# Foot-mounted inline helical gearbox for 4 kW motors

## Who needs it
Builders of conveyors, mixers and pumps. They want a slow, strong shaft in line with a standard motor, as one closed unit that bolts to the machine frame.

## Goals
- About 190 rpm out (within 5%) from 1,400 rpm in, in both directions.
- Peaks of 400 Nm at the output, with 4,000 N of sideways pull at the middle of the shaft end.
- Bearing life of 25,000 hours at the motor's full 4 kW, with 2,000 N of sideways pull.
- At least 90% efficient at full power.

## What it must fit
- **Motor:** IEC 100/112 B5. Flange 250 mm, spigot 180 mm, four M12 bolts on 215 mm; shaft 28 x 60 mm with an 8 x 7 mm key. It weighs up to 45 kg, centred 180 mm in front of the flange.
- **Customer's hub:** keyed shaft 40 x 80 mm, 12 x 8 mm key, M16 thread in the end.
- **Frame:** flat, with M16 bolts.
- **Room:** at most 330 mm wide, 340 mm high and 440 mm long, shaft included.
- **Mass:** at most 65 kg, lifted by a hoist from one point.

## Use and service
- Dusty indoor plant, running two shifts. No oil leaks.
- The motor can come off, and worn shaft seals can be changed, on site without draining the oil or opening the case.

## Making and cost
- 1,500 a year, middle price class.
- The maker is an iron foundry with a machine shop. It can't finish tooth flanks after hardening.

## Design

## What the shafts must carry

The ratio is 1,400/190, about 7.4. At 4 kW the motor gives 4,000/146.6 = 27.3 Nm, which is about 201 Nm at the output before losses. The brief asks for 400 Nm peaks. To leave a margin I design for 480 Nm, 2.4 times what the motor gives at full power, and for 5,000 N on the shaft end.

## Two stages on one centre distance

Input and output share an axis, so both stages need the same centre distance. I take 90 mm.

| Stage | Teeth | Module | Helix | Wheel face |
|---|---|---|---|---|
| First | 27 / 59 | 2 | 17.1° | 26 mm |
| Second | 16 / 54 | 2.5 | 13.5° | 50 mm |

The ratio is 59/27 × 54/16 = 7.375. The helix angles bring both tooth sums to exactly 90 mm.

At 480 Nm the output wheel, of 69.4 mm pitch radius, carries 480/0.0694 = 6.9 kN tangentially and 1.7 kN axially. I estimate 270 MPa at the tooth roots and 1,050 MPa on the flanks, still to be tested. Flank pressure goes inversely with centre distance, so 80 mm would give about 1,180 MPa, over the roughly 1,160 MPa that a nitrided flank allows.

Both countershaft gears have the same hand, so their thrusts oppose: 1.7 − 0.7 = 1.0 kN is left for its bearings.

## Where the countershaft goes

| Place | Result |
|---|---|
| Beside the main axis | The case reaches 182.5 mm to that side; a symmetrical case is 365 mm wide, over the limit of 330 |
| Straight below | Fits, but raises the axis by 10.5 mm |
| **Lower corner, 62° down** | Axis 175 mm above the soles, case 306 mm high |

## Holding the inner end of the output shaft

The output shaft stops just behind the input pinion, where there is no wall.

| Option | Result |
|---|---|
| Small bearing inside the input pinion | Only about 40 mm outside diameter fits. A 17 x 40 ball bearing (9.6 kN) under some 2 kN lasts about 1,500 hours |
| Both bearings behind the wheel, at the same 105 mm span | About 460 mm long, over the limit of 440 |
| **Cast bridge across the housing** | Takes an 85 mm bearing; 397 mm long in all |

The bridge lies on two lugs, with four M8 screws, a round dowel and a diamond pin. The output wheel passes between the lugs with 5.9 mm to spare at their mouth. The first wheel leaves all four screws open from the front.

## A tub and an end cover

A horizontal split can't hold both shaft axes, which lie 79.5 mm apart in height. So the housing is a tub, open toward the motor, and the cover carries the input shaft and the motor flange.

The top cover screws lie 118.5 mm from the axis, hidden behind the flange's 125 mm radius. All ten M6 screws therefore go in from the output side. Each gives about 12.5 kN at 15 Nm, which puts about 12 MPa on a gasket band 10 mm wide.

## Feet under an overhanging case

The rim is 269.5 mm wide. Foot holes clear of it would make the unit about 347 mm wide. I keep the holes at 250 x 145 mm, under the overhanging case at the front. The front bolts come from below, and their nuts slide in from the side; the screw pads there are cut back to clear a 30 mm washer.

An upward pull of 5,000 N on the shaft end loads the rear pair of bolts with 5,000 × 217/145 = 7.5 kN, which is easy for M16: two bolts of class 8.8 have a proof load of about 180 kN.

## Oil that stays put when a seal comes out

The oil stands 37 mm below the main axis. There it reaches the lowest balls of all four main-axis bearings, and both wheels dip, so no pump is needed. A cast way under each outer bearing seat joins the seal's chamber to the sump.

The shoulders behind the seals stand higher than the oil: 33 mm below the axis at the input and 29.5 mm at the output. Both seals press in from outside. The motor's bore in the input shaft is blind, so removing the motor opens nothing. The breather sits over the bridge, between the planes of the two wheels.

## Pieces, materials and processes

Flanks can't be finished after hardening, which rules out carburising and grinding. Nitriding needs no quench, so the teeth keep their hobbed accuracy.

| Piece | Material | Process | What it asks of the shape |
|---|---|---|---|
| Housing, cover, bridge | Cast iron | Sand cast, then machined | Draft, fillets, even walls of about 8 mm in the case; a ring core behind the cover's flange |
| Input shaft | Steel C45 | Turned, bored, slotted, ground | A relief where the keyway ends |
| Countershaft with its pinion | 31CrMoV9 | Turned, hobbed, nitrided, seats ground | Run-out for the hob |
| Input pinion, two wheels | 31CrMoV9 | Turned, broached, hobbed, nitrided, bore ground | A sound rim over the keyway |
| Output shaft | 42CrMo4 | Turned, milled, ground | Radii at the shoulders |
| Two spacers | Steel C45 | Turned | Parallel faces |
| Gasket | Aramid sheet, NBR-bonded | Steel-rule die | No thin webs |

Both seal tracks are hardened to 52 HRC. Each is smaller than the bearing that passes over it: 52 under 55 mm, and 44 under 45 mm.

Bought parts are five ball bearings and one roller bearing, seals with dust lips, a bore cap, keys, circlips, shims, pins, screws, plugs, sealing washers and the breather. The worst-loaded key, in the output wheel, bears 19.2 kN/(3.5 × 36 mm) = 152 MPa at 480 Nm, under half the yield strength of C45, about 340 MPa.

## Closing it up

1. Put the pins and the countershaft's circlip, shim and roller outer ring into the housing.
2. Build both slow shafts on the bench, with the bridge on its bearing. Lower them together in mesh and screw down the bridge.
3. Build the input shaft into the cover, with its shim and circlip.
4. Fit gasket and cover on guide studs, turning the input so that the pinion winds into mesh.
5. Measure the countershaft's end play through its open bore, correct the shim, and press in the cap.
6. Fit seals and plugs, test for leaks, and fill with 3.3 litres.

## Check against the brief

| Target | Verdict |
|---|---|
| 190 rpm within 5%, both ways | Met: 189.8 rpm |
| 400 Nm peaks with 4,000 N | Keys hold 480 Nm. Not yet shown for the shafts: their fatigue strength at steps and keyways, under 480 Nm and 5,000 N, must be worked out before release; teeth to be tested |
| 25,000 hours at 4 kW | Met by calculation. The outer bearing of the output shaft is shortest: (55.3/5.4)³ × 10⁶/(60 × 190), about 94,000 hours |
| 90% efficiency | To be tested; estimate 94% |
| Motor, hub and frame | Met: standard flange, 28 mm bore, 40 x 80 shaft, 18 mm foot holes. The motor's weight puts 450 N × 0.29 m = 130 Nm on the cover joint: 130/0.275 = 0.5 kN on the top two screws, which clamp with 25 kN |
| 330 x 340 x 440 mm | Met: 297 x 306 x 397 |
| 65 kg, one lifting point | Met: about 56 kg, with an M8 thread on top for an eye bolt rated for 140 kg |
| No leaks, in dust | To be tested |
| Motor and seals off without draining or opening | Met |
| Middle price class | Not costed; castings, gears and bought parts have to be priced for 1,500 a year |

I accept these weak spots:

- The front foot nuts need an open spanner from the side.
- The first wheel runs mostly submerged, and its churning is much of the estimated 240 W loss.
- If 480 Nm and 5,000 N became the steady load, the outer bearing of the output shaft would last only some 6,000 hours.
- The train can be driven backwards, so holding a load needs a brake motor.

design.py (build123d, millimetres) builds the pieces and their assembly, and ends with product, the parts list, where each made piece names the folder of its shop programs. Its other words: bodies: what moves as one, the first standing still; joins: how the copies of a body hold; joints: a tree, each at 0 in the pose drawn; couples: gears, screws, belts and cables; order: each copy with the way it comes from, and how far; show: about six seconds of the product at work; stands: false if it is held, hung or bolted down; mounted: what a wall, door or bench holds; yearly: how many are made in a year; spec: the ratings, loads, sizes and flows of such a product; fills: oil, gas, sand, potting or vacuum in a vessel, not drawn; tolerances: datums, sizes and fits that matter, by piece. Part 1 of 2:

FILE: design.py
"""Foot-mounted two-stage inline helical gearbox, ratio 7.4, for an IEC 100/112 B5 motor."""
from functools import cache
from math import acos, atan, atan2, cos, degrees, pi, radians, sin, sqrt, tan

from build123d import *


# Pieces are drawn with Z along the shafts, toward the output, and Y up.
AXIS_HEIGHT = 175
CENTRES, COUNTER_ANGLE = 90, -62  # the countershaft lies in one of the two lower corners
COUNTER = (CENTRES * cos(radians(COUNTER_ANGLE)), CENTRES * sin(radians(COUNTER_ANGLE)))
TOP_R, CORNER_R = 131, 92.5  # outline of the joint
BOTTOM = COUNTER[1] - CORNER_R
GASKET_T, GASKET_GAP = 0.6, 0.5  # as cut, and squeezed by the cover screws
EDGE_BREAK = 0.5  # on the cut edges of the case that a hand meets
LAND, GASKET_W, GASKET_EAR_R, GASKET_HOLES = 16, 10, 9, (7, 8.5)  # the narrow band seats at 12 MPa

# Bearings, ISO 15: bore, outside, width
BEARINGS = {6011: (55, 90, 18), 6308: (40, 90, 23), 6305: (25, 62, 17), "NJ305": (25, 62, 17), 6209: (45, 85, 19), 6309: (45, 100, 25)}
RACEWAY_D, RIB_DS, ROLLER = 34, (38, 50), 10  # NJ 305 E
SHIM_T, END_PLAY = 1, 0.2  # each shaft's shim is picked to leave this play
SEAT_FIT, WHEEL_FIT = 0.01, 0.03  # k6 at the shaft end and under bearings, whose bores run 0 to 0.01 small; p6 under gears
KEY_FIT, DOWEL_FIT, SEAL_FIT = 0.03, 0.01, 0.25  # keyseats P9, dowels m6, the seals' oversize
IN_SEAL, OUT_SEAL, CAP = (52, 72, 8), (44, 65, 10), (62, 7)  # DIN 3760; each track is smaller than the bearing that passes over it
SEAL_STOP, TRACK_HRC = 3, 52  # width of the shoulder that a seal is pressed to, hardness under its lip

# The oil stands at the lowest balls of the main bearings; a cast way under each seat joins the seal's chamber to the sump
OIL_LEVEL, OIL_LITRES = -37, 3.3
OIL_WAY_W, OIL_WAY_DEPTH, BEARING_SHOULDER = 8, 4, 6

# Gears: normal module, teeth, face width, hand, profile shift
# They are finish-hobbed and nitrided, which keeps the hobbed grade, instead of being carburised and flank-ground
PINION_1, WHEEL_1 = (2, 27, 30, -1, 0), (2, 59, 26, 1, 0)
PINION_2, WHEEL_2 = (2.5, 16, 54, 1, 0.35), (2.5, 54, 50, -1, -0.35)
HELIX = {a[0]: degrees(acos(a[0] * (a[1] + b[1]) / 2 / CENTRES)) for a, b in ((PINION_1, WHEEL_1), (PINION_2, WHEEL_2))}
PRESSURE_ANGLE, TOOTH_CHAMFER = 20, 1
BACKLASH = 0.08  # off each gear; the pinions' crowning and tip relief of 0.01 are not drawn
HUB_1, HUB_2 = (50, 10), (80, 10)  # diameter, length beyond the teeth
MESH_1, MESH_2 = 18, 119  # middles of the two meshes, behind the housing's joint face
RATIO = WHEEL_1[1] / PINION_1[1] * WHEEL_2[1] / PINION_2[1]

# Keys, DIN 6885 A: width, height, length, depth in the shaft, depth in the hub
MOTOR_KEY = (8, 7, 50, 4, 3.3)
PINION_KEY, WHEEL_1_KEY = (8, 7, 25, 4, 3.3), (8, 7, 32, 4, 3.3)
WHEEL_2_KEY, END_KEY = (14, 9, 50, 5.5, 3.8), (12, 8, 70, 5, 3.3)

# Blind holes: finished diameter and depth, drill diameter and depth
COVER_TAP, LUG_TAP, END_TAP = (6, 10.5, 5, 12), (8, 16, 6.8, 20), (16, 36, 14, 42)
DOWEL_TIGHT, DOWEL_SLIP = (8, 12, 7.8, 13), (8.03, 9, 7.8, 10)

# Housing, from its joint face; the smallest foundry fillets of all three castings are left off
RIM_T, DEPTH, BACK_R = 7, 191, 10
TUB_INSET, TUB_TAPER, RIB_TAPER = 7.5, 8.8, 11.6
PAD_END, PAD_W, WIDE_PAD_W, RIB_W = 37, 19, 40, 6
FOOT_FRONT, FOOT_CORNER_R, EDGE_R = 3.5, 10, 3
FOOT_NEAR, FOOT_FAR = (68, 148.5, 26), (73, 145, 22.5)  # leg inside, toe, thickness
FOOT_LEGS = [(FOOT_FRONT, 111, 10), (15, 104, 6), (DEPTH, 86, 12)]  # place, leg outside, fillet: flat under a washer of 30
LEG_BLEND = (14, 5)  # width and radius of the fillet between a leg's inside and the tub
FOOT_HOLE, FOOT_ACROSS, FOOT_ALONG, FOOT_FIRST = 18, 250, 145, 30
NUT_ROOM = 16  # from the axis of a front foot hole to the screw pad beside it, for an M16 nut on its washer
FLOOR, BOSS_TOP, BOSS_WALL, DRAFT = 183, 153, 10, 2
BEARING_Z, OUT_CHAMBER_Z, NOSE_W, NOSE_END = 155, 185, 84, 200
COUNTER_GROOVE = (65, 2.15, 2)  # DIN 472: groove, its width, clip
COUNTER_CLIP_Z = BEARING_Z + BEARINGS["NJ305"][2] + SHIM_T
OUT_SEAL_Z = NOSE_END - 1 - OUT_SEAL[2]
LUG_Z, LUG_X, LUG_W, LUG_STEP, LUG_SEAT_D = 72, 77, 48, 3, 204
SCREW_INSET, SCREW_SEAT, SCREW_BOSS_R, SCREW_HOLE, SPOT_D = 12.5, 35.5, 13, 6.6, 11.5
DOWEL_D, DOWEL_L, DOWEL_OFFSET, DIAMOND_LAND = 8, 20, 14, 1.6  # of each pair one is round, one a diamond
PORT_D, PORT_PITCH, PORT_DRILL, PORT_SEAT = 13.16, 1.337, 11.8, 20  # G1/4, ISO 228
PLUG_L, PLUG_WASHER = 12, (14, 18, 1.5)
EYE_AT = (0, 121, 36)  # M8 for an eye bolt DIN 580, 140 kg, near the centre of mass
BREATHER_AT = (-25, 115, 56)  # also the filler; over the bridge, out of both wheels' fling
LEVEL_AT, DRAIN_AT = (-122, OIL_LEVEL + 6, 55), (0, -147)  # the level port overflows at its lower lip
PORT_PAD_W, PORT_PAD_FLARE, PORT_SPOT, PORT_DEPTH, ROOF_BOSS_Y = 24, 30, (30, 2), 20, 95

# Cover, from the motor face: IEC 100/112 B5
FLANGE_D, FLANGE_T, RECESS_D, RECESS_DEPTH, BOLT_CIRCLE, BOLT_HOLE = 250, 13, 180, 7, 215, 14
RECESS_FILLET, DISH_D, DISH_DEPTH = 2, 80, 10.5  # the floor of the dish is the input seal's back
CROWN_Z, PLATE_Z, COVER_L = 58, 94, 109
CROWN_INSET, CROWN_TAPER, CROWN_FILLET, CHIN_Y, CHIN_R = 36.5, 15, 8, -113.5, 6
TOP_BOSS_W, TOP_BOSS_Y, TOP_BOSS_Z = 44, 106, 52
COVER_RIB_T, SIDE_RIB_Y, SIDE_RIB_X, LOW_RIB, RIB_FILLET = 9, -4, 128, (39, -158), 2
DRAIN_PAD_W, DRAIN_PAD_H = 40, 2
NECK_R, NECK_FLARE, COVER_WALL, RELIEF_INSET = 55, (95, 25), 8, 26
COUNTER_BOSS_R, POCKET_D = 42, 50
CHAMBER_Z, FRONT_BEARING_Z, INPUT_GROOVE = 23, 27, (93.5, 3.15, 3)
DRAIN_SEAT = PLATE_Z - DRAIN_PAD_H + 1.5
SEAL_SEAT = [(IN_SEAL[1] / 2 + dr, z) for dr, z in ((2, RECESS_DEPTH), (0, DISH_DEPTH + 0.5), (0, DISH_DEPTH + IN_SEAL[2]),
                                                    (-SEAL_STOP, DISH_DEPTH + IN_SEAL[2]), (-SEAL_STOP, CHAMBER_Z))]  # open to the motor side
JOINT = COVER_L + GASKET_GAP

# Bridge, from the face that lies on the lugs
BRIDGE_R, BRIDGE_T, BRIDGE_HUB_R, BRIDGE_HUB_T, BRIDGE_HOLE = 100, 19, 53, 27, 74
BRIDGE_X, BRIDGE_PITCH, BRIDGE_SEAT, BRIDGE_HOLES = 87, 28, 17, (9, 15)
BRIDGE_SEAT_DEPTH = BEARINGS[6209][2] + END_PLAY + SHIM_T
BRIDGE_SCREWS = [(x, y) for x in (BRIDGE_X, -BRIDGE_X) for y in (BRIDGE_PITCH / 2, -BRIDGE_PITCH / 2)]
BRIDGE_DOWELS = [(BRIDGE_X, 0), (-BRIDGE_X, 0)]

# Shafts from the motor end: diameter, length, whether it is a ground seat
INPUT_Z, COUNTER_Z, OUTPUT_Z = 9 - JOINT, -18, 53
INPUT_STEPS = [(IN_SEAL[0], 18, True), (55 + SEAT_FIT, 18, True), (62, 10, False), (50, 21, False), (40 + SEAT_FIT, 23, True), (36, 13.5, False), (28 + WHEEL_FIT, 35, True)]
COUNTER_STEPS = [(25 + SEAT_FIT, 24, True), (28 + WHEEL_FIT, 35, True), (36, 114, False), (25 + SEAT_FIT, 17, True)]
OUTPUT_STEPS = [(45 + SEAT_FIT, 32, True), (50 + WHEEL_FIT, 59, True), (60, 11, False), (45 + SEAT_FIT, 26, True), (OUT_SEAL[0], 26, True), (40 + SEAT_FIT, 80, True)]  # end: keyed shaft 40
CHAMFER, ROOT_R = 1, 0.8
CENTRE_DEPTH, END_CENTRE_DEPTH = 4, 17  # 60 degree centres; at the output end ahead of the thread, as DIN 332 D
MOTOR_BORE, MOTOR_BORE_L, KEYWAY_RELIEF = 28.03, 58, (36, 4)  # keyed hub 28, F7 for a motor shaft j6
PINION_GROOVE = (26.6, 1.6)  # DIN 471
SPACER_1, SPACER_2 = (25.1, 36, 6), (45.1, 57, 12)  # bore, outside, length
PINION_Z = MESH_1 - PINION_1[2] / 2
WHEEL_1_Z, WHEEL_2_Z = MESH_1 - WHEEL_1[2] / 2, MESH_2 + WHEEL_2[2] / 2
PINION_2_Z = MESH_2 - PINION_2[2] / 2 - COUNTER_Z
INPUT_KEYS = [(PINION_KEY, 28, MESH_1 - INPUT_Z)]  # key, seat diameter, middle
COUNTER_KEYS = [(WHEEL_1_KEY, 28, MESH_1 + HUB_1[1] / 2 + 0.5 - COUNTER_Z)]
OUTPUT_KEYS = [(WHEEL_2_KEY, 50, MESH_2 - HUB_2[1] / 2 + 0.5 - OUTPUT_Z), (END_KEY, 40, sum(s[1] for s in OUTPUT_STEPS) - 40)]
REAR_BEARING_Z = sum(s[1] for s in INPUT_STEPS[:4]) + INPUT_Z + JOINT
INPUT_CLIP_Z = REAR_BEARING_Z + BEARINGS[6308][2] + END_PLAY + SHIM_T
COVER_SEATS = [(BEARINGS[6011][1], FRONT_BEARING_Z, (0, 0)), (BEARINGS[6305][1], JOINT + COUNTER_Z - END_PLAY, COUNTER)]  # diameter, floor, place
HOUSING_SEATS = [(BEARINGS[6309][1], BEARING_Z + BEARINGS[6309][2], (0, 0)), (BEARINGS["NJ305"][1], NOSE_END, COUNTER)]
SIDE_ANGLE = COUNTER_ANGLE + degrees(acos((TOP_R - CORNER_R) / CENTRES))  # where the straight side leaves both arcs


def polar(r, angle, about=(0, 0)):
    return about[0] + r * cos(radians(angle)), about[1] + r * sin(radians(angle))


# Pads round the rim: point on the outline, outward direction, width
HALF_PADS = [(polar(TOP_R, 60), 60, WIDE_PAD_W), (polar(TOP_R, 10), 10, PAD_W), (polar(CORNER_R, 5, COUNTER), SIDE_ANGLE, PAD_W),
             (polar(CORNER_R, -40, COUNTER), -40, PAD_W), ((36, BOTTOM), -90, WIDE_PAD_W)]
PADS = HALF_PADS + [((-x, y), 180 - angle, w) for (x, y), angle, w in HALF_PADS]
SCREWS = [polar(-SCREW_INSET, angle, at) for at, angle, _ in PADS]
DOWELS = [polar(DOWEL_OFFSET, PADS[i][1] + 90, SCREWS[i]) for i in (0, -1)]
FOOT_HOLES = [(x, z) for x in (FOOT_ACROSS / 2, -FOOT_ACROSS / 2) for z in (FOOT_FIRST, FOOT_FIRST + FOOT_ALONG)]
EYE, BREATHER, LEVEL = (Plane(at, x_dir=(0, 0, 1), z_dir=way) for at, way in ((EYE_AT, (0, 1, 0)), (BREATHER_AT, (0, 1, 0)), (LEVEL_AT, (-1, 0, 0))))
UP, DOWN = (Align.CENTER, Align.CENTER, Align.MIN), (Align.CENTER, Align.CENTER, Align.MAX)


def outline(inset=0):
    """The egg shape of the case: an arc round the main axis and one round each lower corner."""
    top, corner = TOP_R - inset, CORNER_R - inset
    with BuildSketch(mode=Mode.PRIVATE) as shape:
        with BuildLine():
            arc = CenterArc((0, 0), top, SIDE_ANGLE, 180 - 2 * SIDE_ANGLE)
            right = CenterArc(COUNTER, corner, -90, 90 + SIDE_ANGLE)
            left = CenterArc((-COUNTER[0], COUNTER[1]), corner, 180 - SIDE_ANGLE, 90 + SIDE_ANGLE)
            Line(right @ 1, arc @ 0)
            Line(arc @ 1, left @ 0)
            Line(left @ 1, right @ 0)
        make_face()
    return shape.sketch


def edges_at(shape, z):
    return shape.edges().filter_by(lambda e: all(abs((e @ t).Z - z) < 1e-3 for t in (0, 0.5, 1)))


def bore(d, z0, z1, at=(0, 0)):
    with Locations((*at, z0)):
        Cylinder(d / 2, z1 - z0, align=UP, mode=Mode.SUBTRACT)


def blind_hole(sizes, z, way, at=(0, 0)):
    d, depth, drill, drill_depth = sizes
    bore(d, *sorted((z, z + way * depth)), at)
    bore(drill, *sorted((z, z + way * drill_depth)), at)


def lead_in(d, z, way, at=(0, 0)):
    """Chamfer on the mouth of a bore that goes in from z along way."""
    with Locations(Location((*at, z), (90 - 90 * way, 0, 0))):
        Cone(d / 2 + CHAMFER, d / 2, CHAMFER, align=UP, mode=Mode.SUBTRACT)


def clip_groove(sizes, z, at=(0, 0)):
    """For a circlip that starts at z and bears on the groove's far side."""
    d, width, clip = sizes
    bore(d, z + clip - width, z + clip, at)


def turned(points, mode=Mode.ADD):
    """A body of revolution from (radius, z) points."""
    with BuildSketch(Plane.XZ) as section:
        Polygon(*points, align=None)
    return revolve(section.sketch, Axis.Z, mode=mode)


def boss(r, foot, top, at=(0, 0), mode=Mode.ADD):
    """A round cast boss with draft, blended into the wall at foot."""
    sunk, root = foot + (1 if foot > top else -1), r + abs(top - foot) * tan(radians(DRAFT))
    with BuildSketch(Plane.XZ, mode=Mode.PRIVATE) as section:
        Polygon((0, top), (r, top), (root, foot), (root + EDGE_R, foot), (root + EDGE_R, sunk), (0, sunk), align=None)
        fillet(section.vertices().sort_by_distance((root, foot))[0], EDGE_R)
    add(Pos(*at) * revolve(section.sketch, Axis.Z, mode=Mode.PRIVATE), mode=mode)


def oil_way(d, floor, shoulder, mouth):
    """The chamber between a seal and the bearing seat of diameter d, and the way under that seat, which falls toward the sump."""
    with BuildSketch(Plane.XY.offset(floor), mode=Mode.PRIVATE) as way:
        with Locations((0, OIL_WAY_W / 2 - d / 2)):
            SlotOverall(OIL_WAY_W + 2 * OIL_WAY_DEPTH, OIL_WAY_W, rotation=90)
    extrude(way.sketch, mouth - floor, taper=-DRAFT / 2)
    r = d / 2 - BEARING_SHOULDER
    turned([(0, floor), (r - 1, floor), (r, shoulder), (r, 2 * shoulder - floor), (0, 2 * shoulder - floor)])


def foot_sizes(z):
    """Leg inside, toe and thickness of the tapered foot at z."""
    return [near + (far - near) * (z - FOOT_FRONT) / (DEPTH - FOOT_FRONT) for near, far in zip(FOOT_NEAR, FOOT_FAR)]


def foot():
    with BuildPart(mode=Mode.PRIVATE) as part:
        for z, leg, r in FOOT_LEGS:
            inside, toe, t = foot_sizes(z)
            corner = CORNER_R - TUB_INSET - z * tan(radians(TUB_TAPER))
            x, y = inside - LEG_BLEND[0], COUNTER[1] - sqrt(corner ** 2 - (inside - COUNTER[0]) ** 2) - LEG_BLEND[1] / 2
            with BuildSketch(Plane.XY.offset(z)) as section:
                Polygon((inside, -AXIS_HEIGHT), (toe, -AXIS_HEIGHT), (toe, t - AXIS_HEIGHT), (leg, t - AXIS_HEIGHT), (leg, COUNTER[1]), (x, COUNTER[1]), (x, y), (inside, y), align=None)
                fillet(section.vertices().sort_by_distance((leg, t - AXIS_HEIGHT))[0], r)
                fillet(section.vertices().sort_by_distance((inside, y))[0], LEG_BLEND[1])
        loft(ruled=True)
        fillet(edges_at(part, DEPTH).sort_by(Axis.X)[-1], FOOT_CORNER_R)
        fillet(part.edges().filter_by(lambda e: e.center().X > FOOT_ACROSS / 2 and e.center().Y > 1 - AXIS_HEIGHT and (e.center().Y > 20 - AXIS_HEIGHT or e.center().Z < FOOT_FIRST)), EDGE_R)
    return part.part


def tub():
    """The tapered shell on its two feet, with the nose that takes the output seal and the cap."""
    with BuildPart(mode=Mode.PRIVATE) as part:
        extrude(outline(TUB_INSET), DEPTH, taper=TUB_TAPER)
        fillet(edges_at(part, DEPTH), BACK_R)
        with BuildSketch(Plane.XY.offset(DEPTH)):
            SlotCenterPoint((COUNTER[0] / 2, COUNTER[1] / 2), (0, 0), NOSE_W)
        extrude(amount=NOSE_END - DEPTH, taper=DRAFT)
        fillet(part.faces().filter_by(Plane.XY).sort_by(Axis.Z)[1].inner_wires()[0].edges(), EDGE_R)
        add([foot(), foot().mirror(Plane.YZ)])
    return part.part


@cache
def housing_room():
    with BuildPart(mode=Mode.PRIVATE) as room:
        extrude(outline(LAND), FLOOR, taper=TUB_TAPER)
        fillet(edges_at(room, FLOOR), 2 * EDGE_R)
        with BuildSketch(Plane.XY.offset(LUG_Z - LUG_STEP)):
            with Locations((LUG_X + LUG_W / 2, 0), (-LUG_X - LUG_W / 2, 0)):
                RectangleRounded(LUG_W, LUG_W, 6)
        extrude(amount=FLOOR, taper=-DRAFT, mode=Mode.SUBTRACT)
        fillet(room.edges().filter_by(lambda e: abs(e.center().X) > LUG_X + 10 and LUG_W / 2 < abs(e.center().Y) < 0.6 * LUG_W and e.length > LUG_W), EDGE_R + 1)
        with BuildSketch():
            with Locations(*SCREWS, *DOWELS):
                Circle(SCREW_BOSS_R)
        extrude(amount=FLOOR, taper=-DRAFT / 2, mode=Mode.SUBTRACT)
        for d, _, at in HOUSING_SEATS:
            boss(d / 2 + BOSS_WALL, FLOOR, BOSS_TOP, at, Mode.SUBTRACT)
        oil_way(BEARINGS[6309][1], OUT_CHAMBER_Z, HOUSING_SEATS[0][1], BOSS_TOP)
        with Locations([Location((x, ROOF_BOSS_Y, z), (-90, 0, 0)) for x, _, z in (EYE_AT, BREATHER_AT)]):
            Cone(PORT_PAD_W / 2 - 2, PORT_PAD_W / 2 + 2, TOP_R - ROOF_BOSS_Y, align=UP, mode=Mode.SUBTRACT)  # the breather's is a drip edge
    return room.part


@cache
def housing_outside():
    with BuildPart(mode=Mode.PRIVATE) as part:
        ribs = [((TOP_R, SIDE_RIB_Y), 0, RIB_W), ((0, TOP_R), 90, RIB_W), ((-TOP_R, SIDE_RIB_Y), 180, RIB_W)]
        for pads, end in ((PADS, PAD_END), (ribs, DEPTH - 2 * BACK_R)):
            for at, angle, w in pads:
                with BuildSketch(Plane.XY.offset(RIM_T)):
                    with Locations(Location(at, angle)):
                        Polygon((1, 0.7 - w / 2), (1, w / 2 - 0.7), (-14, w / 2 + 10), (-14, -w / 2 - 10), align=None)
                extrude(amount=(end - RIM_T) / cos(radians(RIB_TAPER)), dir=(*polar(-tan(radians(RIB_TAPER)), angle), 1))
        for port in (EYE, BREATHER, LEVEL):  # each pad runs forward to the parting
            with BuildSketch(Plane(port.location * Pos(Z=PORT_SPOT[1]) * Rot(Y=DRAFT))):
                SlotCenterPoint((-port.origin.Z / 2, 0), (0, 0), PORT_PAD_W)
            extrude(amount=-PORT_PAD_W / 2, taper=-PORT_PAD_FLARE)
        extrude(Pos(Z=RIM_T) * outline(), DEPTH, taper=RIB_TAPER, mode=Mode.INTERSECT)
        with BuildSketch(Plane.XY.offset(PAD_END)):  # the pads over the feet stand back from the nuts
            with Locations([(side * FOOT_ACROSS / 2, SCREWS[3][1]) for side in (1, -1)]):
                Rectangle(2 * NUT_ROOM, 3 * PAD_W)
        extrude(amount=RIM_T - PAD_END, taper=DRAFT, mode=Mode.SUBTRACT)
        add(tub())
        extrude(outline(), RIM_T)
        with Locations([(*at, PAD_END) for at in SCREWS]):
            Cone(SPOT_D / 2 + 0.5, SPOT_D / 2 + 2, 60, align=UP, mode=Mode.SUBTRACT)  # room for the screw heads
    return part.part


def soles_of(housing):
    return housing.faces().filter_by(Plane.XZ).group_by(Axis.Y)[0]


def nose_of(housing):
    return housing.faces().filter_by(Plane.XY).sort_by(Axis.Z)[-1]


def make_housing():
    with BuildPart() as part:
        add(housing_outside())
        add(housing_room(), mode=Mode.SUBTRACT)
        bore(LUG_SEAT_D, LUG_Z - LUG_STEP, LUG_Z)
        for d, floor, at in HOUSING_SEATS:
            bore(d, BOSS_TOP, floor, at)
            lead_in(d, BOSS_TOP, 1, at)
        clip_groove(COUNTER_GROOVE, COUNTER_CLIP_Z, COUNTER)
        bore(OUT_SEAL[1] - 2 * SEAL_STOP, OUT_CHAMBER_Z, OUT_SEAL_Z)
        bore(OUT_SEAL[1], OUT_SEAL_Z, NOSE_END)
        lead_in(OUT_SEAL[1], NOSE_END, -1)
        lead_in(CAP[0], NOSE_END, -1, COUNTER)
        for at in SCREWS:
            bore(SCREW_HOLE, 0, SCREW_SEAT, at)
            bore(SPOT_D, SCREW_SEAT, PAD_END + 1, at)
        for z, places, sizes in ((0, DOWELS, DOWEL_TIGHT), (LUG_Z, BRIDGE_DOWELS, DOWEL_TIGHT), (LUG_Z, BRIDGE_SCREWS, LUG_TAP)):
            for at in places:
                blind_hole(sizes, z, 1, at)
        with Locations(EYE, BREATHER):
            Cylinder(PORT_SPOT[0] / 2, PORT_DEPTH, align=UP, mode=Mode.SUBTRACT)
        with Locations(LEVEL):
            Box(PORT_SPOT[0], PORT_SPOT[0], PORT_DEPTH, align=UP, mode=Mode.SUBTRACT)
        with Locations(BREATHER, LEVEL):
            Cylinder(PORT_D / 2, PORT_DEPTH + 1, align=DOWN, mode=Mode.SUBTRACT)
        with Locations(EYE):
            for d, depth in (LUG_TAP[:2], LUG_TAP[2:]):
                Cylinder(d / 2, depth, align=DOWN, mode=Mode.SUBTRACT)
        with Locations([Location((x, -AXIS_HEIGHT, z), (-90, 0, 0)) for x, z in FOOT_HOLES]):
            Cylinder(FOOT_HOLE / 2, FOOT_NEAR[2] + 2, align=UP, mode=Mode.SUBTRACT)
        with Locations([Location((x, foot_sizes(z)[2] - EDGE_BREAK - AXIS_HEIGHT, z), (-90, 0, 0)) for x, z in FOOT_HOLES]):
            Cone(FOOT_HOLE / 2, FOOT_HOLE / 2 + CHAMFER, CHAMFER, align=UP, mode=Mode.SUBTRACT)
        chamfer(soles_of(part).edges() + nose_of(part).outer_wire().edges(), EDGE_BREAK)
    return part.part


def prism(points, plane, width, mode=Mode.ADD):
    with BuildSketch(plane) as side:
        Polygon(*points, align=None)
    extrude(side.sketch, width / 2, both=True, mode=mode)


def rib(tip, heading, length, height):
    """A triangular rib on the cover's plate, blended into it; it rises from its tip."""
    t, flare = COVER_RIB_T / 2, COVER_RIB_T / 2 + RIB_FILLET + 0.5
    with BuildPart(mode=Mode.PRIVATE) as part:
        with BuildSketch(Plane.YZ) as section:
            Polygon((t, -height), (t, 0), (flare, 0), (flare, 1), (-flare, 1), (-flare, 0), (-t, 0), (-t, -height), align=None)
            fillet([section.vertices().sort_by_distance((y, 0))[0] for y in (t, -t)], RIB_FILLET)
        extrude(amount=length)
        prism([(0, 1), (0, 0), (length, -height), (length, 1)], Plane.XZ, 4 * flare, Mode.INTERSECT)
    add(Location((*tip, PLATE_Z), heading) * part.part)


def plate_with(raised, top):
    """The cover's plate with one raised shape blended into it."""
    with BuildPart(mode=Mode.PRIVATE) as part:
        extrude(Pos(Z=PLATE_Z) * outline(), COVER_L - PLATE_Z)
        fillet(edges_at(part, PLATE_Z), EDGE_R)
        add(raised)
        fillet(part.faces().filter_by(Plane.XY).sort_by(Axis.Z)[1].inner_wires()[0].edges(), CROWN_FILLET)
        fillet(edges_at(part, top), EDGE_R - 1)
    return part.part


def crown(wall=0):
    """The raised middle of the cover, flat underneath; with wall, the room in it."""
    foot, top, chin = PLATE_Z + wall, CROWN_Z + wall, CHIN_Y + wall
    with BuildPart(mode=Mode.PRIVATE) as part:
        extrude(Pos(Z=foot) * outline(CROWN_INSET + 0.75 * wall), top - foot, taper=CROWN_TAPER)
        split(bisect_by=Plane((0, chin, foot), z_dir=(0, 1, tan(radians(DRAFT)))))
        fillet(part.faces().sort_by(Axis.Y)[0].edges().filter_by(Axis.X, reverse=True), CHIN_R)
    return part.part


@cache
def cover_room():
    with BuildPart(mode=Mode.PRIVATE) as room:
        floor = CROWN_Z + COVER_WALL
        add(crown(COVER_WALL))
        fillet(edges_at(room, floor), EDGE_R)
        extrude(Pos(Z=COVER_L) * outline(RELIEF_INSET), PLATE_Z + COVER_WALL - COVER_L, taper=30)
        for at, r in (((0, 0), NECK_R), (COUNTER, COUNTER_BOSS_R)):
            boss(r, floor, COVER_L, at, Mode.SUBTRACT)
        with Locations((*COUNTER, floor)):
            Cone(POCKET_D / 2, POCKET_D / 2 + 1.5, COVER_L - floor, align=UP)
        oil_way(BEARINGS[6011][1], CHAMBER_Z, FRONT_BEARING_Z, COVER_L)
    return room.part


@cache
def cover_outside():
    with BuildPart(mode=Mode.PRIVATE) as part:
        add(plate_with(crown(), CROWN_Z))
        with BuildSketch(Plane.XY.offset(PLATE_Z), mode=Mode.PRIVATE) as pad:
            RectangleRounded(TOP_BOSS_W, TOP_BOSS_Y, EDGE_R + 2, align=(Align.CENTER, Align.MIN))
        add(plate_with(extrude(pad.sketch, TOP_BOSS_Z - PLATE_Z, taper=DRAFT, mode=Mode.PRIVATE), TOP_BOSS_Z))
        for side in (1, -1):
            rib((side * SIDE_RIB_X, SIDE_RIB_Y), 90 + side * 90, SIDE_RIB_X - NECK_R + 1, PLATE_Z - FLANGE_T)
            rib((side * LOW_RIB[0], LOW_RIB[1]), 90, CHIN_Y + 2 - LOW_RIB[1], PLATE_Z - CROWN_Z - 2)
        with Locations((0, BOTTOM, PLATE_Z - DRAIN_PAD_H)):
            Box(DRAIN_PAD_W, CHIN_Y - BOTTOM + 1, DRAIN_PAD_H + EDGE_R, align=(Align.CENTER, Align.MIN, Align.MIN))
        with BuildSketch(Plane.XZ) as flange:
            Polygon((0, DISH_DEPTH), (IN_SEAL[1] / 2, DISH_DEPTH), (DISH_D / 2, RECESS_DEPTH), (RECESS_D / 2, RECESS_DEPTH), (RECESS_D / 2, 0), (FLANGE_D / 2, 0),
                    (FLANGE_D / 2, FLANGE_T), (NECK_FLARE[0], FLANGE_T), (NECK_R, NECK_FLARE[1]), (NECK_R, CROWN_Z), (NECK_R + 6, CROWN_Z), (NECK_R + 6, CROWN_Z + 1), (0, CROWN_Z + 1), align=None)
            for corners, r in (([(IN_SEAL[1] / 2, DISH_DEPTH), (DISH_D / 2, RECESS_DEPTH)], 2 * EDGE_R), ([(RECESS_D / 2, RECESS_DEPTH)], RECESS_FILLET), ([(NECK_R, NECK_FLARE[1]), (NECK_R, CROWN_Z)], 5)):
                fillet([flange.vertices().sort_by_distance(corner)[0] for corner in corners], r)
        revolve(axis=Axis.Z)
    return part.part


def make_cover():
    with BuildPart() as part:
        add(cover_outside())
        add(cover_room(), mode=Mode.SUBTRACT)
        turned([(0, RECESS_DEPTH), *SEAL_SEAT, (0, CHAMBER_Z)], Mode.SUBTRACT)
        for d, floor, at in COVER_SEATS:
            bore(d, floor, COVER_L, at)
            lead_in(d, COVER_L, -1, at)
        clip_groove(INPUT_GROOVE, INPUT_CLIP_Z)
        with PolarLocations(BOLT_CIRCLE / 2, 4, 45):
            Cylinder(BOLT_HOLE / 2, FLANGE_T, align=UP, mode=Mode.SUBTRACT)
        chamfer(edges_at(part, 0), EDGE_BREAK)
        for places, sizes in ((SCREWS, COVER_TAP), (DOWELS, DOWEL_SLIP)):
            for at in places:
                blind_hole(sizes, COVER_L, -1, at)
        bore(PORT_SEAT, DRAIN_SEAT - 2, DRAIN_SEAT, DRAIN_AT)
        bore(PORT_D, DRAIN_SEAT, COVER_L, DRAIN_AT)
    return part.part


def gasket_shape():
    with BuildSketch(mode=Mode.PRIVATE) as opening:
        add(outline(GASKET_W))
        with Locations(*SCREWS, *DOWELS):
            Circle(GASKET_EAR_R, mode=Mode.SUBTRACT)
    with BuildSketch(mode=Mode.PRIVATE) as shape:
        add(outline())
        add(opening.sketch, mode=Mode.SUBTRACT)
        with Locations(*SCREWS):
            Circle(GASKET_HOLES[0] / 2, mode=Mode.SUBTRACT)
        with Locations(*DOWELS):
            Circle(GASKET_HOLES[1] / 2, mode=Mode.SUBTRACT)
    return shape.sketch


def make_gasket():
    with BuildPart() as part:
        extrude(gasket_shape(), GASKET_T)
    return part.part


@cache
def bridge_outside():
    with BuildPart(mode=Mode.PRIVATE) as part:
        with BuildSketch() as plan:
            half = [(0, 6 - BRIDGE_HUB_R), (BRIDGE_R, -LUG_W / 2), (BRIDGE_R, LUG_W / 2)]
            Polygon(*half, *[(-x, -y) for x, y in half], align=None)
            Circle(BRIDGE_R - 0.5, mode=Mode.INTERSECT)
            fillet(plan.vertices().filter_by(lambda v: abs(v.X) > 1 and abs(v.Y) > 1), 6)
        extrude(amount=-BRIDGE_T, taper=DRAFT)
        with BuildSketch():
            Circle(BRIDGE_HUB_R)
        extrude(amount=-BRIDGE_HUB_T, taper=DRAFT)
        fillet(edges_at(part, -BRIDGE_HUB_T), EDGE_R)
    return part.part


def make_bridge():
    with BuildPart() as part:
        add(bridge_outside())
        with Locations((0, 0, -BRIDGE_HUB_T)):
            Cone(BRIDGE_HOLE / 2, BRIDGE_HOLE / 2 - 1, BRIDGE_HUB_T, align=UP, mode=Mode.SUBTRACT)
        bore(BEARINGS[6209][1], -BRIDGE_SEAT_DEPTH, 0)
        lead_in(BEARINGS[6209][1], 0, -1)
        for at in BRIDGE_SCREWS:
            bore(BRIDGE_HOLES[0], -BRIDGE_T, 0, at)
            bore(BRIDGE_HOLES[1], -BRIDGE_T, -BRIDGE_SEAT, at)
        for at in BRIDGE_DOWELS:
            blind_hole(DOWEL_SLIP, 0, -1, at)
    return part.part


def pitch_radius(gear):
    return gear[0] * gear[1] / 2 / cos(radians(HELIX[gear[0]]))


def lead(gear):
    return gear[3] * 2 * pi * pitch_radius(gear) / tan(radians(HELIX[gear[0]]))


def gear_profile(gear, hub=(0, 0)):
    """Outside of a gear blank, from the face without a hub."""
    tip, width = pitch_radius(gear) + gear[0] * (1 + gear[4]), gear[2]
    rim = [(tip - TOOTH_CHAMFER, 0), (tip, TOOTH_CHAMFER), (tip, width - TOOTH_CHAMFER), (tip - TOOTH_CHAMFER, width)]
    r, end = hub[0] / 2, width + hub[1]
    return rim + [(r + 1, width), (r, width + 1), (r, end - CHAMFER), (r - CHAMFER, end)] * bool(r)


def teeth(gear):
    """Involute helical teeth from z = 0 to the face width, one of them on +X at z = 0."""
    module, count, width, _, shift = gear
    r = pitch_radius(gear)
    angle = atan(tan(radians(PRESSURE_ANGLE)) / cos(radians(HELIX[module])))
    base, root, tip = r * cos(angle), r + (shift - 1.25) * module, r + (shift + 1.05) * module
    start = max(base, root + 0.45 * module)
    half = lambda radius: degrees((pi / 2 + 2 * shift * tan(radians(PRESSURE_ANGLE))) / count - BACKLASH / 2 / r + tan(angle) - angle - tan(acos(base / radius)) + acos(base / radius))
    flank = [(root + up * module, half(start) + degrees((out + 1.3 / count) * module / root)) for up, out in ((0, 0.29), (0.12, 0.07))]  # the hob's root radius
    flank += [(radius, half(radius)) for radius in (start + (tip - start) * k / 5 for k in range(6))]
    with BuildSketch(mode=Mode.PRIVATE) as section:
        with BuildLine():
            for turn in (360 * k / count for k in range(count)):
                rise = Spline([polar(radius, turn - a) for radius, a in flank])
                fall = Spline([polar(radius, turn + a) for radius, a in flank])
                Line(rise @ 1, fall @ 1)
                Line(fall @ 0, polar(root, turn + 360 / count - flank[0][1]))
        make_face()
    return Solid.extrude_linear_with_rotation(section.face(), (0, 0, 0), (0, 0, width), 360 * width / lead(gear))


def keyed_gear(gear, hub, d, key):
    with BuildPart() as part:
        length, r, c = gear[2] + hub[1], d / 2, CHAMFER
        turned([(r + c, 0), *gear_profile(gear, hub), (r + c, length), (r, length - c), (r, c)])
        with BuildPart(mode=Mode.INTERSECT):
            add(teeth(gear))
            if hub[1]:
                with Locations((0, 0, gear[2])):
                    Cylinder(hub[0] / 2 + 2, hub[1], align=UP)
        Box(r + key[4], key[0], length, align=(Align.MIN, Align.CENTER, Align.MIN), mode=Mode.SUBTRACT)
    return part.part


def make_input_pinion():
    return keyed_gear(PINION_1, (0, 0), INPUT_KEYS[0][1], PINION_KEY)


def make_first_wheel():
    return keyed_gear(WHEEL_1, HUB_1, COUNTER_KEYS[0][1], WHEEL_1_KEY)


def make_output_wheel():
    return keyed_gear(WHEEL_2, HUB_2, OUTPUT_KEYS[0][1], WHEEL_2_KEY)


def shaft_profile(steps, stock=0):
    """Outside of a stepped shaft as (radius, z) points, with a chamfer on the outer corner of each step, which takes all of a low one; stock is added to the ground seats."""
    points, z = [], 0
    for before, (d, length, ground), after in zip([(0,)] + steps, steps, steps[1:] + [(0,)]):
        r = d / 2 + stock * ground
        first, last = (rise if rise < CHAMFER else stock * ground + (CHAMFER if rise > 4 else CHAMFER / 2) for rise in ((d - before[0]) / 2, (d - after[0]) / 2))
        points += [(r - first, z), (r, z + first)] if before[0] < d else [(r, z)]
        z += length
        points += [(r, z - last), (r - last, z)] if after[0] < d else [(r, z)]
    return list(dict.fromkeys((round(r, 3), z) for r, z in points))


def centre_hole(z, way, depth=CENTRE_DEPTH):
    with Locations(Location((0, 0, z), (90 - 90 * way, 0, 0))):
        Cone(depth * tan(radians(30)), 0, depth, align=UP, mode=Mode.SUBTRACT)


def shaft(steps, keys):
    points = shaft_profile(steps)
    with BuildPart(mode=Mode.PRIVATE) as part:
        turned([(0, 0), *points, (0, points[-1][1])])
        fillet([e for (r, z), (r0, _), (r1, _) in zip(points[1:], points, points[2:]) if r <= min(r0, r1)
                for e in edges_at(part, z).filter_by(GeomType.CIRCLE) if abs(e.radius - r) < 1e-3], ROOT_R)
        for (width, _, length, depth, _), d, z in keys:
            with BuildSketch(Plane.YZ.offset(d / 2 - depth)):
                with Locations((0, z)):
                    SlotOverall(length - KEY_FIT, width - KEY_FIT, rotation=90)
            extrude(amount=depth + 1, mode=Mode.SUBTRACT)
    return part.part


def make_input_shaft():
    with BuildPart() as part:
        add(shaft(INPUT_STEPS, INPUT_KEYS))
        r, end = MOTOR_BORE / 2, MOTOR_BORE_L + KEYWAY_RELIEF[1]
        turned([(0, 0), (r + CHAMFER / 2, 0), (r, CHAMFER / 2), (r, MOTOR_BORE_L), (KEYWAY_RELIEF[0] / 2, MOTOR_BORE_L), (KEYWAY_RELIEF[0] / 2, end), (0, end)], Mode.SUBTRACT)
        Box(r + MOTOR_KEY[4], MOTOR_KEY[0], MOTOR_BORE_L + 1, align=(Align.MIN, Align.CENTER, Align.MIN), mode=Mode.SUBTRACT)
        with BuildSketch(Plane.XY.offset(PINION_Z + PINION_1[2] - INPUT_Z)):
            Circle(INPUT_STEPS[-1][0])
            Circle(PINION_GROOVE[0] / 2, mode=Mode.SUBTRACT)
        extrude(amount=PINION_GROOVE[1], mode=Mode.SUBTRACT)
        centre_hole(sum(step[1] for step in INPUT_STEPS), -1)
    return part.part


def make_countershaft():
    with BuildPart() as part:
        turned([(r, PINION_2_Z + z) for r, z in ((0, 0), *gear_profile(PINION_2), (0, PINION_2[2]))])
        add(Pos(Z=PINION_2_Z) * teeth(PINION_2), mode=Mode.INTERSECT)
        add(shaft(COUNTER_STEPS, COUNTER_KEYS))
        centre_hole(0, 1)
        centre_hole(sum(step[1] for step in COUNTER_STEPS), -1)
    return part.part


def make_output_shaft():
    with BuildPart() as part:
        add(shaft(OUTPUT_STEPS, OUTPUT_KEYS))
        end = sum(step[1] for step in OUTPUT_STEPS)
        blind_hole(END_TAP, end, -1)
        centre_hole(end, -1, END_CENTRE_DEPTH)
        centre_hole(0, 1)
    return part.part


def ring(inside, outside, length):
    with BuildPart() as part:
        Cylinder(outside / 2, length, align=UP)
        bore(inside, 0, length)
    return part.part


def make_spacer(inside, outside, length):
    with BuildPart() as part:
        add(ring(inside, outside, length))
        chamfer(part.edges().filter_by(GeomType.CIRCLE), CHAMFER / 2)
    return part.part


def make_first_spacer():
    return make_spacer(*SPACER_1)


def make_output_spacer():
    return make_spacer(*SPACER_2)


# Bought parts
def make_inner_ring(number):
    d, outside, width = BEARINGS[number]
    with BuildPart() as part:
        add(ring(d, d + 0.32 * (outside - d), width))
        chamfer(part.edges().filter_by(GeomType.CIRCLE).group_by(SortBy.RADIUS)[0], CHAMFER)
        with Locations((0, 0, width / 2)):
            Torus((d + outside) / 4, 0.15 * (outside - d) + 0.02, mode=Mode.SUBTRACT)
    return part.part


def make_outer_ring(number):
    # the balls and their cage are one ring
    d, outside, width = BEARINGS[number]
    with BuildPart() as part:
        add(ring(outside - 0.32 * (outside - d), outside, width))
        chamfer(part.edges().filter_by(GeomType.CIRCLE).group_by(SortBy.RADIUS)[-1], CHAMFER)
        with Locations((0, 0, width / 2)):
            Torus((d + outside) / 4, 0.15 * (outside - d))
    return part.part


def make_roller_inner():
    """Its one rib, at z = 0, takes the countershaft's thrust toward the output."""
    d, _, width = BEARINGS["NJ305"]
    with BuildPart() as part:
        add(ring(d, RACEWAY_D, width))
        add(ring(d, RIB_DS[0], (width - ROLLER) / 2))
        chamfer(part.edges().filter_by(GeomType.CIRCLE).group_by(SortBy.RADIUS)[0], CHAMFER)
    return part.part


def make_roller_outer():
    # the rollers and their cage are one ring
    _, outside, width = BEARINGS["NJ305"]
    with BuildPart() as part:
        add(ring(RIB_DS[1], outside, width))
        chamfer(part.edges().filter_by(GeomType.CIRCLE).group_by(SortBy.RADIUS)[-1], CHAMFER)
        add(Pos(Z=(width - ROLLER) / 2 + 0.02) * ring(RACEWAY_D + 0.04, RACEWAY_D + 2 * ROLLER, ROLLER))
    return part.part


def make_seal(d, outside, width):
    """Its back and dust lip are at z = 0, its oil lip points to +z."""
    r, rim = d / 2, (outside + SEAL_FIT) / 2
    with BuildPart() as part:
        turned([(r + 0.5, 0), (rim, 0), (rim, width - 1), (rim - 0.5, width), (rim - 2, width), (rim - 2, 2), (r + 3, 2), (r + 3, width - 1), (r + 1, width - 1), (r, width - 2), (r, width - 3), (r + 1, 2), (r, 1)])
    return part.part


def make_cap(outside, width):
    """Rubber over a steel cup; its closed face is at z = 0."""
    rim = (outside + SEAL_FIT) / 2
    with BuildPart() as part:
        turned([(0, 0), (rim, 0), (rim, width - 1), (rim - 0.5, width), (rim - 2, width), (rim - 2, 2), (0, 2)])
    return part.part


def make_key(key):
    with BuildPart() as part:
        with BuildSketch(Plane.YZ):
            SlotOverall(key[2], key[0], rotation=90)
        extrude(amount=key[1])
    return part.part


def make_circlip(inside, outside, thickness, ear_r):
    with BuildPart() as part:
        with BuildSketch():
            Circle(outside / 2)
            Circle(inside / 2, mode=Mode.SUBTRACT)
            with PolarLocations(ear_r, 2, 180 - degrees(5 / ear_r), degrees(20 / ear_r)):
                Circle(3)
                Circle(1, mode=Mode.SUBTRACT)
            Rectangle(outside, 4.4, align=(Align.MAX, Align.CENTER), mode=Mode.SUBTRACT)
        extrude(amount=thickness)
    return part.part


def make_screw(d, length, head, socket):
    with BuildPart() as part:
        turned([(0, -length), (d / 2 - 0.6, -length), (d / 2, 0.6 - length), (d / 2, 0), (head / 2, 0), (head / 2, 0.9 * d), (0.45 * head, d), (0, d)])
        with BuildSketch(Plane.XY.offset(d)):
            RegularPolygon(socket / 2, 6, major_radius=False)
        extrude(amount=-0.55 * d, mode=Mode.SUBTRACT)
    return part.part


def make_dowel():
    with BuildPart() as part:
        Cylinder((DOWEL_D + DOWEL_FIT) / 2, DOWEL_L, align=UP)
        chamfer(part.edges().filter_by(GeomType.CIRCLE), 0.8)
    return part.part


def make_diamond_pin():
    """What stands out is g6 and relieved along X, toward the round dowel; it takes up 0.09 of pitch."""
    with BuildSketch(mode=Mode.PRIVATE) as diamond:
        half = [(DIAMOND_LAND / 2, -DOWEL_D / 2), (DOWEL_D / 3, 0), (DIAMOND_LAND / 2, DOWEL_D / 2)]
        Polygon(*half, *[(-x, -y) for x, y in half], align=None)
        Circle((DOWEL_D - DOWEL_FIT) / 2, mode=Mode.INTERSECT)
    with BuildPart() as part:
        add(make_dowel())
        with BuildSketch():
            Circle(DOWEL_D)
            add(diamond.sketch, mode=Mode.SUBTRACT)
        extrude(amount=DOWEL_L - DOWEL_TIGHT[1], mode=Mode.SUBTRACT)
    return part.part


def make_plug():
    """DIN 908, G1/4."""
    with BuildPart() as part:
        turned([(0, -PLUG_L), (PORT_D / 2, -PLUG_L), (PORT_D / 2, 0), (9, 0), (9, 3), (0, 3)])
        with BuildSketch(Plane.XY.offset(3)):
            RegularPolygon(3, 6, major_radius=False)
        extrude(amount=-7, mode=Mode.SUBTRACT)
    return part.part


def make_breather():
    with BuildPart() as part:
        with BuildSketch():
            RegularPolygon(8.5, 6, major_radius=False)
        extrude(amount=6)
        turned([(0, -PLUG_L), (PORT_D / 2, -PLUG_L), (PORT_D / 2, 0), (9, 0), (9, 1), (0, 1)])
        bore(4, -PLUG_L, 6)  # the sintered filter in this passage is left out
    return part.part


def at(z, xy=(0, 0), turn=0, flip=False):
    """Place in the product: z behind the housing's joint face."""
    return Plane((0, JOINT, AXIS_HEIGHT), x_dir=(-1, 0, 0), z_dir=(0, 1, 0)).location * Pos(*xy, z) * Rot(Z=turn) * Rot(X=180 * flip)


def meshing(driver, turn, driven, toward):
    """Turn of the driven gear that puts a gap opposite the driver's tooth in the middle of the mesh."""
    twist = lambda gear: 180 * gear[2] / lead(gear)
    return toward + 180 + 180 / driven[1] - (turn + twist(driver) - toward) * driver[1] / driven[1] - twist(driven)


def key_at(z, xy, turn, seat):
    key, d, middle = seat
    return at(z + middle, xy, turn) * Pos(X=d / 2 - key[3]) * make_key(key)

DOWEL_TURN = degrees(atan2(DOWELS[1][1] - DOWELS[0][1], DOWELS[1][0] - DOWELS[0][0]))
INPUT_TURN = 90  # keyway up
COUNTER_TURN = meshing(PINION_1, INPUT_TURN, WHEEL_1, COUNTER_ANGLE)
OUTPUT_TURN = meshing(PINION_2, COUNTER_TURN, WHEEL_2, COUNTER_ANGLE + 180) + 360 * WHEEL_2[2] / lead(WHEEL_2)

if __name__ == "__main__":
    cover_screw, bridge_screw, dowel = make_screw(6, 45, 10, 5), make_screw(8, 30, 13, 6), make_dowel()
    diamond_pin, plug, washer = make_diamond_pin(), make_plug(), ring(*PLUG_WASHER)
    pin_z = DOWEL_TIGHT[1] - DOWEL_L
    ports = [at(0) * BREATHER.location, at(0) * LEVEL.location, at(DRAIN_SEAT - JOINT, DRAIN_AT, flip=True)]
    on_washer = Pos(Z=PLUG_WASHER[2])
    assembly = Compound(children=[
        at(0) * make_housing(),  # Housing-1
        at(-JOINT) * make_cover(),  # Cover-1
        at(-(GASKET_T + GASKET_GAP) / 2) * make_gasket(),  # Gasket-1
        at(LUG_Z) * make_bridge(),  # Bridge-1
        at(INPUT_Z, turn=INPUT_TURN) * make_input_shaft(),  # Input shaft-1
        at(PINION_Z, turn=INPUT_TURN) * make_input_pinion(),  # Input pinion-1
        at(COUNTER_Z, COUNTER, COUNTER_TURN) * make_countershaft(),  # Countershaft-1
        at(WHEEL_1_Z, COUNTER, COUNTER_TURN) * make_first_wheel(),  # First wheel-1
        at(WHEEL_1_Z - SPACER_1[2], COUNTER) * make_first_spacer(),  # First spacer-1
        at(OUTPUT_Z, turn=OUTPUT_TURN) * make_output_shaft(),  # Output shaft-1
        at(WHEEL_2_Z, turn=OUTPUT_TURN, flip=True) * make_output_wheel(),  # Output wheel-1
        at(LUG_Z) * make_output_spacer(),  # Output spacer-1
        at(FRONT_BEARING_Z - JOINT) * make_inner_ring(6011),  # Input front bearing inner-1
        at(FRONT_BEARING_Z - JOINT) * make_outer_ring(6011),  # Input front bearing outer-1
        at(REAR_BEARING_Z - JOINT) * make_inner_ring(6308),  # Input rear bearing inner-1
        at(REAR_BEARING_Z - JOINT) * make_outer_ring(6308),  # Input rear bearing outer-1
        at(COUNTER_Z, COUNTER) * make_inner_ring(6305),  # Counter bearing inner-1
        at(COUNTER_Z, COUNTER) * make_outer_ring(6305),  # Counter bearing outer-1
        at(BEARING_Z, COUNTER) * make_roller_inner(),  # Roller bearing inner-1
        at(BEARING_Z, COUNTER) * make_roller_outer(),  # Roller bearing outer-1
        at(OUTPUT_Z) * make_inner_ring(6209),  # Bridge bearing inner-1
        at(OUTPUT_Z) * make_outer_ring(6209),  # Bridge bearing outer-1
        at(BEARING_Z) * make_inner_ring(6309),  # Output bearing inner-1
        at(BEARING_Z) * make_outer_ring(6309),  # Output bearing outer-1
        at(INPUT_CLIP_Z - SHIM_T - JOINT) * ring(70, 89.8, SHIM_T),  # Input shim-1
        at(COUNTER_CLIP_Z - SHIM_T, COUNTER) * ring(50, 61.8, SHIM_T),  # Counter shim-1
        at(LUG_Z - BRIDGE_SEAT_DEPTH) * ring(65, 84.8, SHIM_T),  # Output shim-1
        at(DISH_DEPTH - JOINT) * make_seal(*IN_SEAL),  # Input seal-1
        at(OUT_SEAL_Z + OUT_SEAL[2], flip=True) * make_seal(*OUT_SEAL),  # Output seal-1
        at(NOSE_END - CHAMFER, COUNTER, flip=True) * make_cap(*CAP),  # Bore cap-1
        at(INPUT_CLIP_Z - JOINT) * make_circlip(80, INPUT_GROOVE[0], INPUT_GROOVE[2], 40),  # Bore circlip-1
        at(COUNTER_CLIP_Z, COUNTER) * make_circlip(54, COUNTER_GROOVE[0], COUNTER_GROOVE[2], 27),  # Counter circlip-1
        at(PINION_Z + PINION_1[2], turn=INPUT_TURN) * make_circlip(PINION_GROOVE[0], 33, 1.5, 16.5),  # Pinion circlip-1
        key_at(INPUT_Z, (0, 0), INPUT_TURN, INPUT_KEYS[0]),  # Pinion key-1
        key_at(COUNTER_Z, COUNTER, COUNTER_TURN, COUNTER_KEYS[0]),  # First wheel key-1
        key_at(OUTPUT_Z, (0, 0), OUTPUT_TURN, OUTPUT_KEYS[0]),  # Output wheel key-1
        key_at(OUTPUT_Z, (0, 0), OUTPUT_TURN, OUTPUT_KEYS[1]),  # Output key-1
        at(pin_z, DOWELS[0]) * dowel,  # Dowel-1
        at(LUG_Z + pin_z, BRIDGE_DOWELS[0]) * dowel,  # Dowel-2
        at(pin_z, DOWELS[1], DOWEL_TURN) * diamond_pin,  # Diamond pin-1
        at(LUG_Z + pin_z, BRIDGE_DOWELS[1]) * diamond_pin,  # Diamond pin-2
        *[at(SCREW_SEAT, xy) * cover_screw for xy in SCREWS],  # Cover screw
        *[at(LUG_Z - BRIDGE_SEAT, xy, flip=True) * bridge_screw for xy in BRIDGE_SCREWS],  # Thread-locked bridge screw
        *[port * washer for port in ports],  # Sealing washer
        ports[0] * on_washer * make_breather(),  # Breather-1
        *[port * on_washer * plug for port in ports[1:]],  # Oil plug
    ])

PAINT = "#8c8d8f paint"
FRONT, BACK = [0, -1, 0], [0, 1, 0]
MAIN_AXIS, COUNTER_AXIS = [0, JOINT, AXIS_HEIGHT], [-COUNTER[0], JOINT, AXIS_HEIGHT + COUNTER[1]]
RATED_NM = 480
GEAR_STEEL, GASKET_SHEET = "nitriding steel 31CrMoV9", "aramid paper"  # the sheet is green NBR-bonded aramid fibre


def made(folder, material, finish="steel"):
    return {"folder": folder, "material": material, "finish": finish}


def bought(name, material="steel", finish="steel", **more):
    return {"bought": name, "material": material, "finish": finish, **more}


def key_name(key):
    return bought("parallel key DIN 6885 A {}x{}x{}".format(*key), "steel C45")


def copies(name, *numbers):
    return [f"{name}-{n}" for n in numbers]


def put(names, way, travel, **more):
    return {"put": [names] if isinstance(names, str) else names, "from": way, "travel": travel, **more}


def radial(turn):
    return [-cos(radians(turn)), 0, sin(radians(turn))]


def seat(xy, z, d, position=0.04, size="H7"):
    return {"at": [*xy, z], "d": d, "size": size, "position": position, "ra": 1.6}


def pin_holes(places, z, d):
    return [seat(xy, z, d) for xy in places]


def face(x, y, z, place=0.1):
    return {"at": [x, y, z], "place": place}


def journals(steps, track=None):
    """Ground seats about their drawn size: k6 for bearings and the shaft end, p6 for gears; seal tracks h8, plunge ground."""
    features, z = [], 0
    for d, length, ground in steps:
        size, ra = ("h8", 0.4) if d == track else ([-0.004, 0.005], 0.8)
        features += [{"at": [-d / 2, 0, z + length / 2], "size": size, "position": 0.02, "ra": ra}] * ground
        z += length
    return features


def drawing(*features, **more):
    return {"general": "ISO 2768-mK", "features": list(features), **more}


def rings(name):
    return [f"{name} inner-1", f"{name} outer-1"]


PINS = copies("Dowel", 1, 2) + copies("Diamond pin", 1, 2)
PORT_THREAD = [{"male": True, "d": PORT_D, "pitch": PORT_PITCH, "from": [0, 0, 0], "to": [0, 0, -PLUG_L]}]
product = {
    "name": "Foot-mounted inline helical gearbox",
    "yearly": 1500,
    "pieces": {
        "Housing": made("housing", "cast iron", PAINT),
        "Cover": made("cover", "cast iron", PAINT),
        "Gasket": made("gasket", GASKET_SHEET, "green card"),
        "Bridge": made("bridge", "cast iron", "cast iron"),
        "Input shaft": made("input_shaft", "steel C45"),
        "Input pinion": made("input_pinion", GEAR_STEEL),
        "Countershaft": made("countershaft", GEAR_STEEL),
        "First wheel": made("first_wheel", GEAR_STEEL),
        "First spacer": made("first_spacer", "steel C45"),
        "Output shaft": made("output_shaft", "alloy steel 42CrMo4"),
        "Output wheel": made("output_wheel", GEAR_STEEL),
        "Output spacer": made("output_spacer", "steel C45"),
        **{f"{name} bearing {part}": {"bought": f"BEARING {number}"} for part in ("inner", "outer")
           for name, number in (("Input front", 6011), ("Input rear", 6308), ("Counter", 6305), ("Bridge", 6209), ("Output", 6309))},
        **{f"Roller bearing {part}": bought("cylindrical roller bearing NJ 305 E 25x62x17", "bearing steel 100Cr6") for part in ("inner", "outer")},
        "Input shim": bought("shim ring DIN 988 70x90x1"),
        "Counter shim": bought("shim ring DIN 988 50x62x1"),
        "Output shim": bought("shim ring DIN 988 65x85x1"),
        "Input seal": bought("radial shaft seal DIN 3760 BS 52x72x8 NBR", "rubber NBR", PAINT),  # its steel back is painted with the case
        "Output seal": bought("radial shaft seal DIN 3760 AS 44x65x10 NBR", "rubber NBR", "black rubber"),
        "Bore cap": bought("bore sealing cap 62x7 NBR", "rubber NBR", "black rubber"),
        "Bore circlip": bought("circlip DIN 472 90x3", "spring steel", "blackened steel"),
        "Counter circlip": bought("circlip DIN 472 62x2", "spring steel", "blackened steel"),
        "Pinion circlip": bought("circlip DIN 471 28x1.5", "spring steel", "blackened steel"),
        "Pinion key": key_name(PINION_KEY),
        "First wheel key": key_name(WHEEL_1_KEY),
        "Output wheel key": key_name(WHEEL_2_KEY),
        "Output key": key_name(END_KEY),
        "Dowel": {"bought": "ISO2338 8x20"},
        "Diamond pin": bought("diamond locating pin 8 g6 x 8 on a shank 8 m6 x 12, hardened"),
        "Cover screw": {"bought": "ISO4762 M6x45"},  # class 10.9
        "Thread-locked bridge screw": {"bought": "ISO4762 M8x30"},
        "Sealing washer": bought("sealing washer DIN 7603 A 14x18x1.5", "copper", "copper"),
        "Breather": bought("flat breather plug G1/4 with sintered filter", "brass C360", "brass", threads=PORT_THREAD),
        "Oil plug": bought("screw plug DIN 908 G1/4", finish="zinc steel", threads=PORT_THREAD),
    },
    "bodies": {
        "case": ["Housing-1"],
        "input": ["Input shaft-1", "Input pinion-1", "Pinion key-1", "Pinion circlip-1", "Input front bearing inner-1", "Input rear bearing inner-1"],
        "counter": ["Countershaft-1", "First wheel-1", "First wheel key-1", "First spacer-1", "Counter bearing inner-1", "Roller bearing inner-1"],
        "output": ["Output shaft-1", "Output wheel-1", "Output wheel key-1", "Output key-1", "Output spacer-1", "Bridge bearing inner-1", "Output bearing inner-1"],
    },
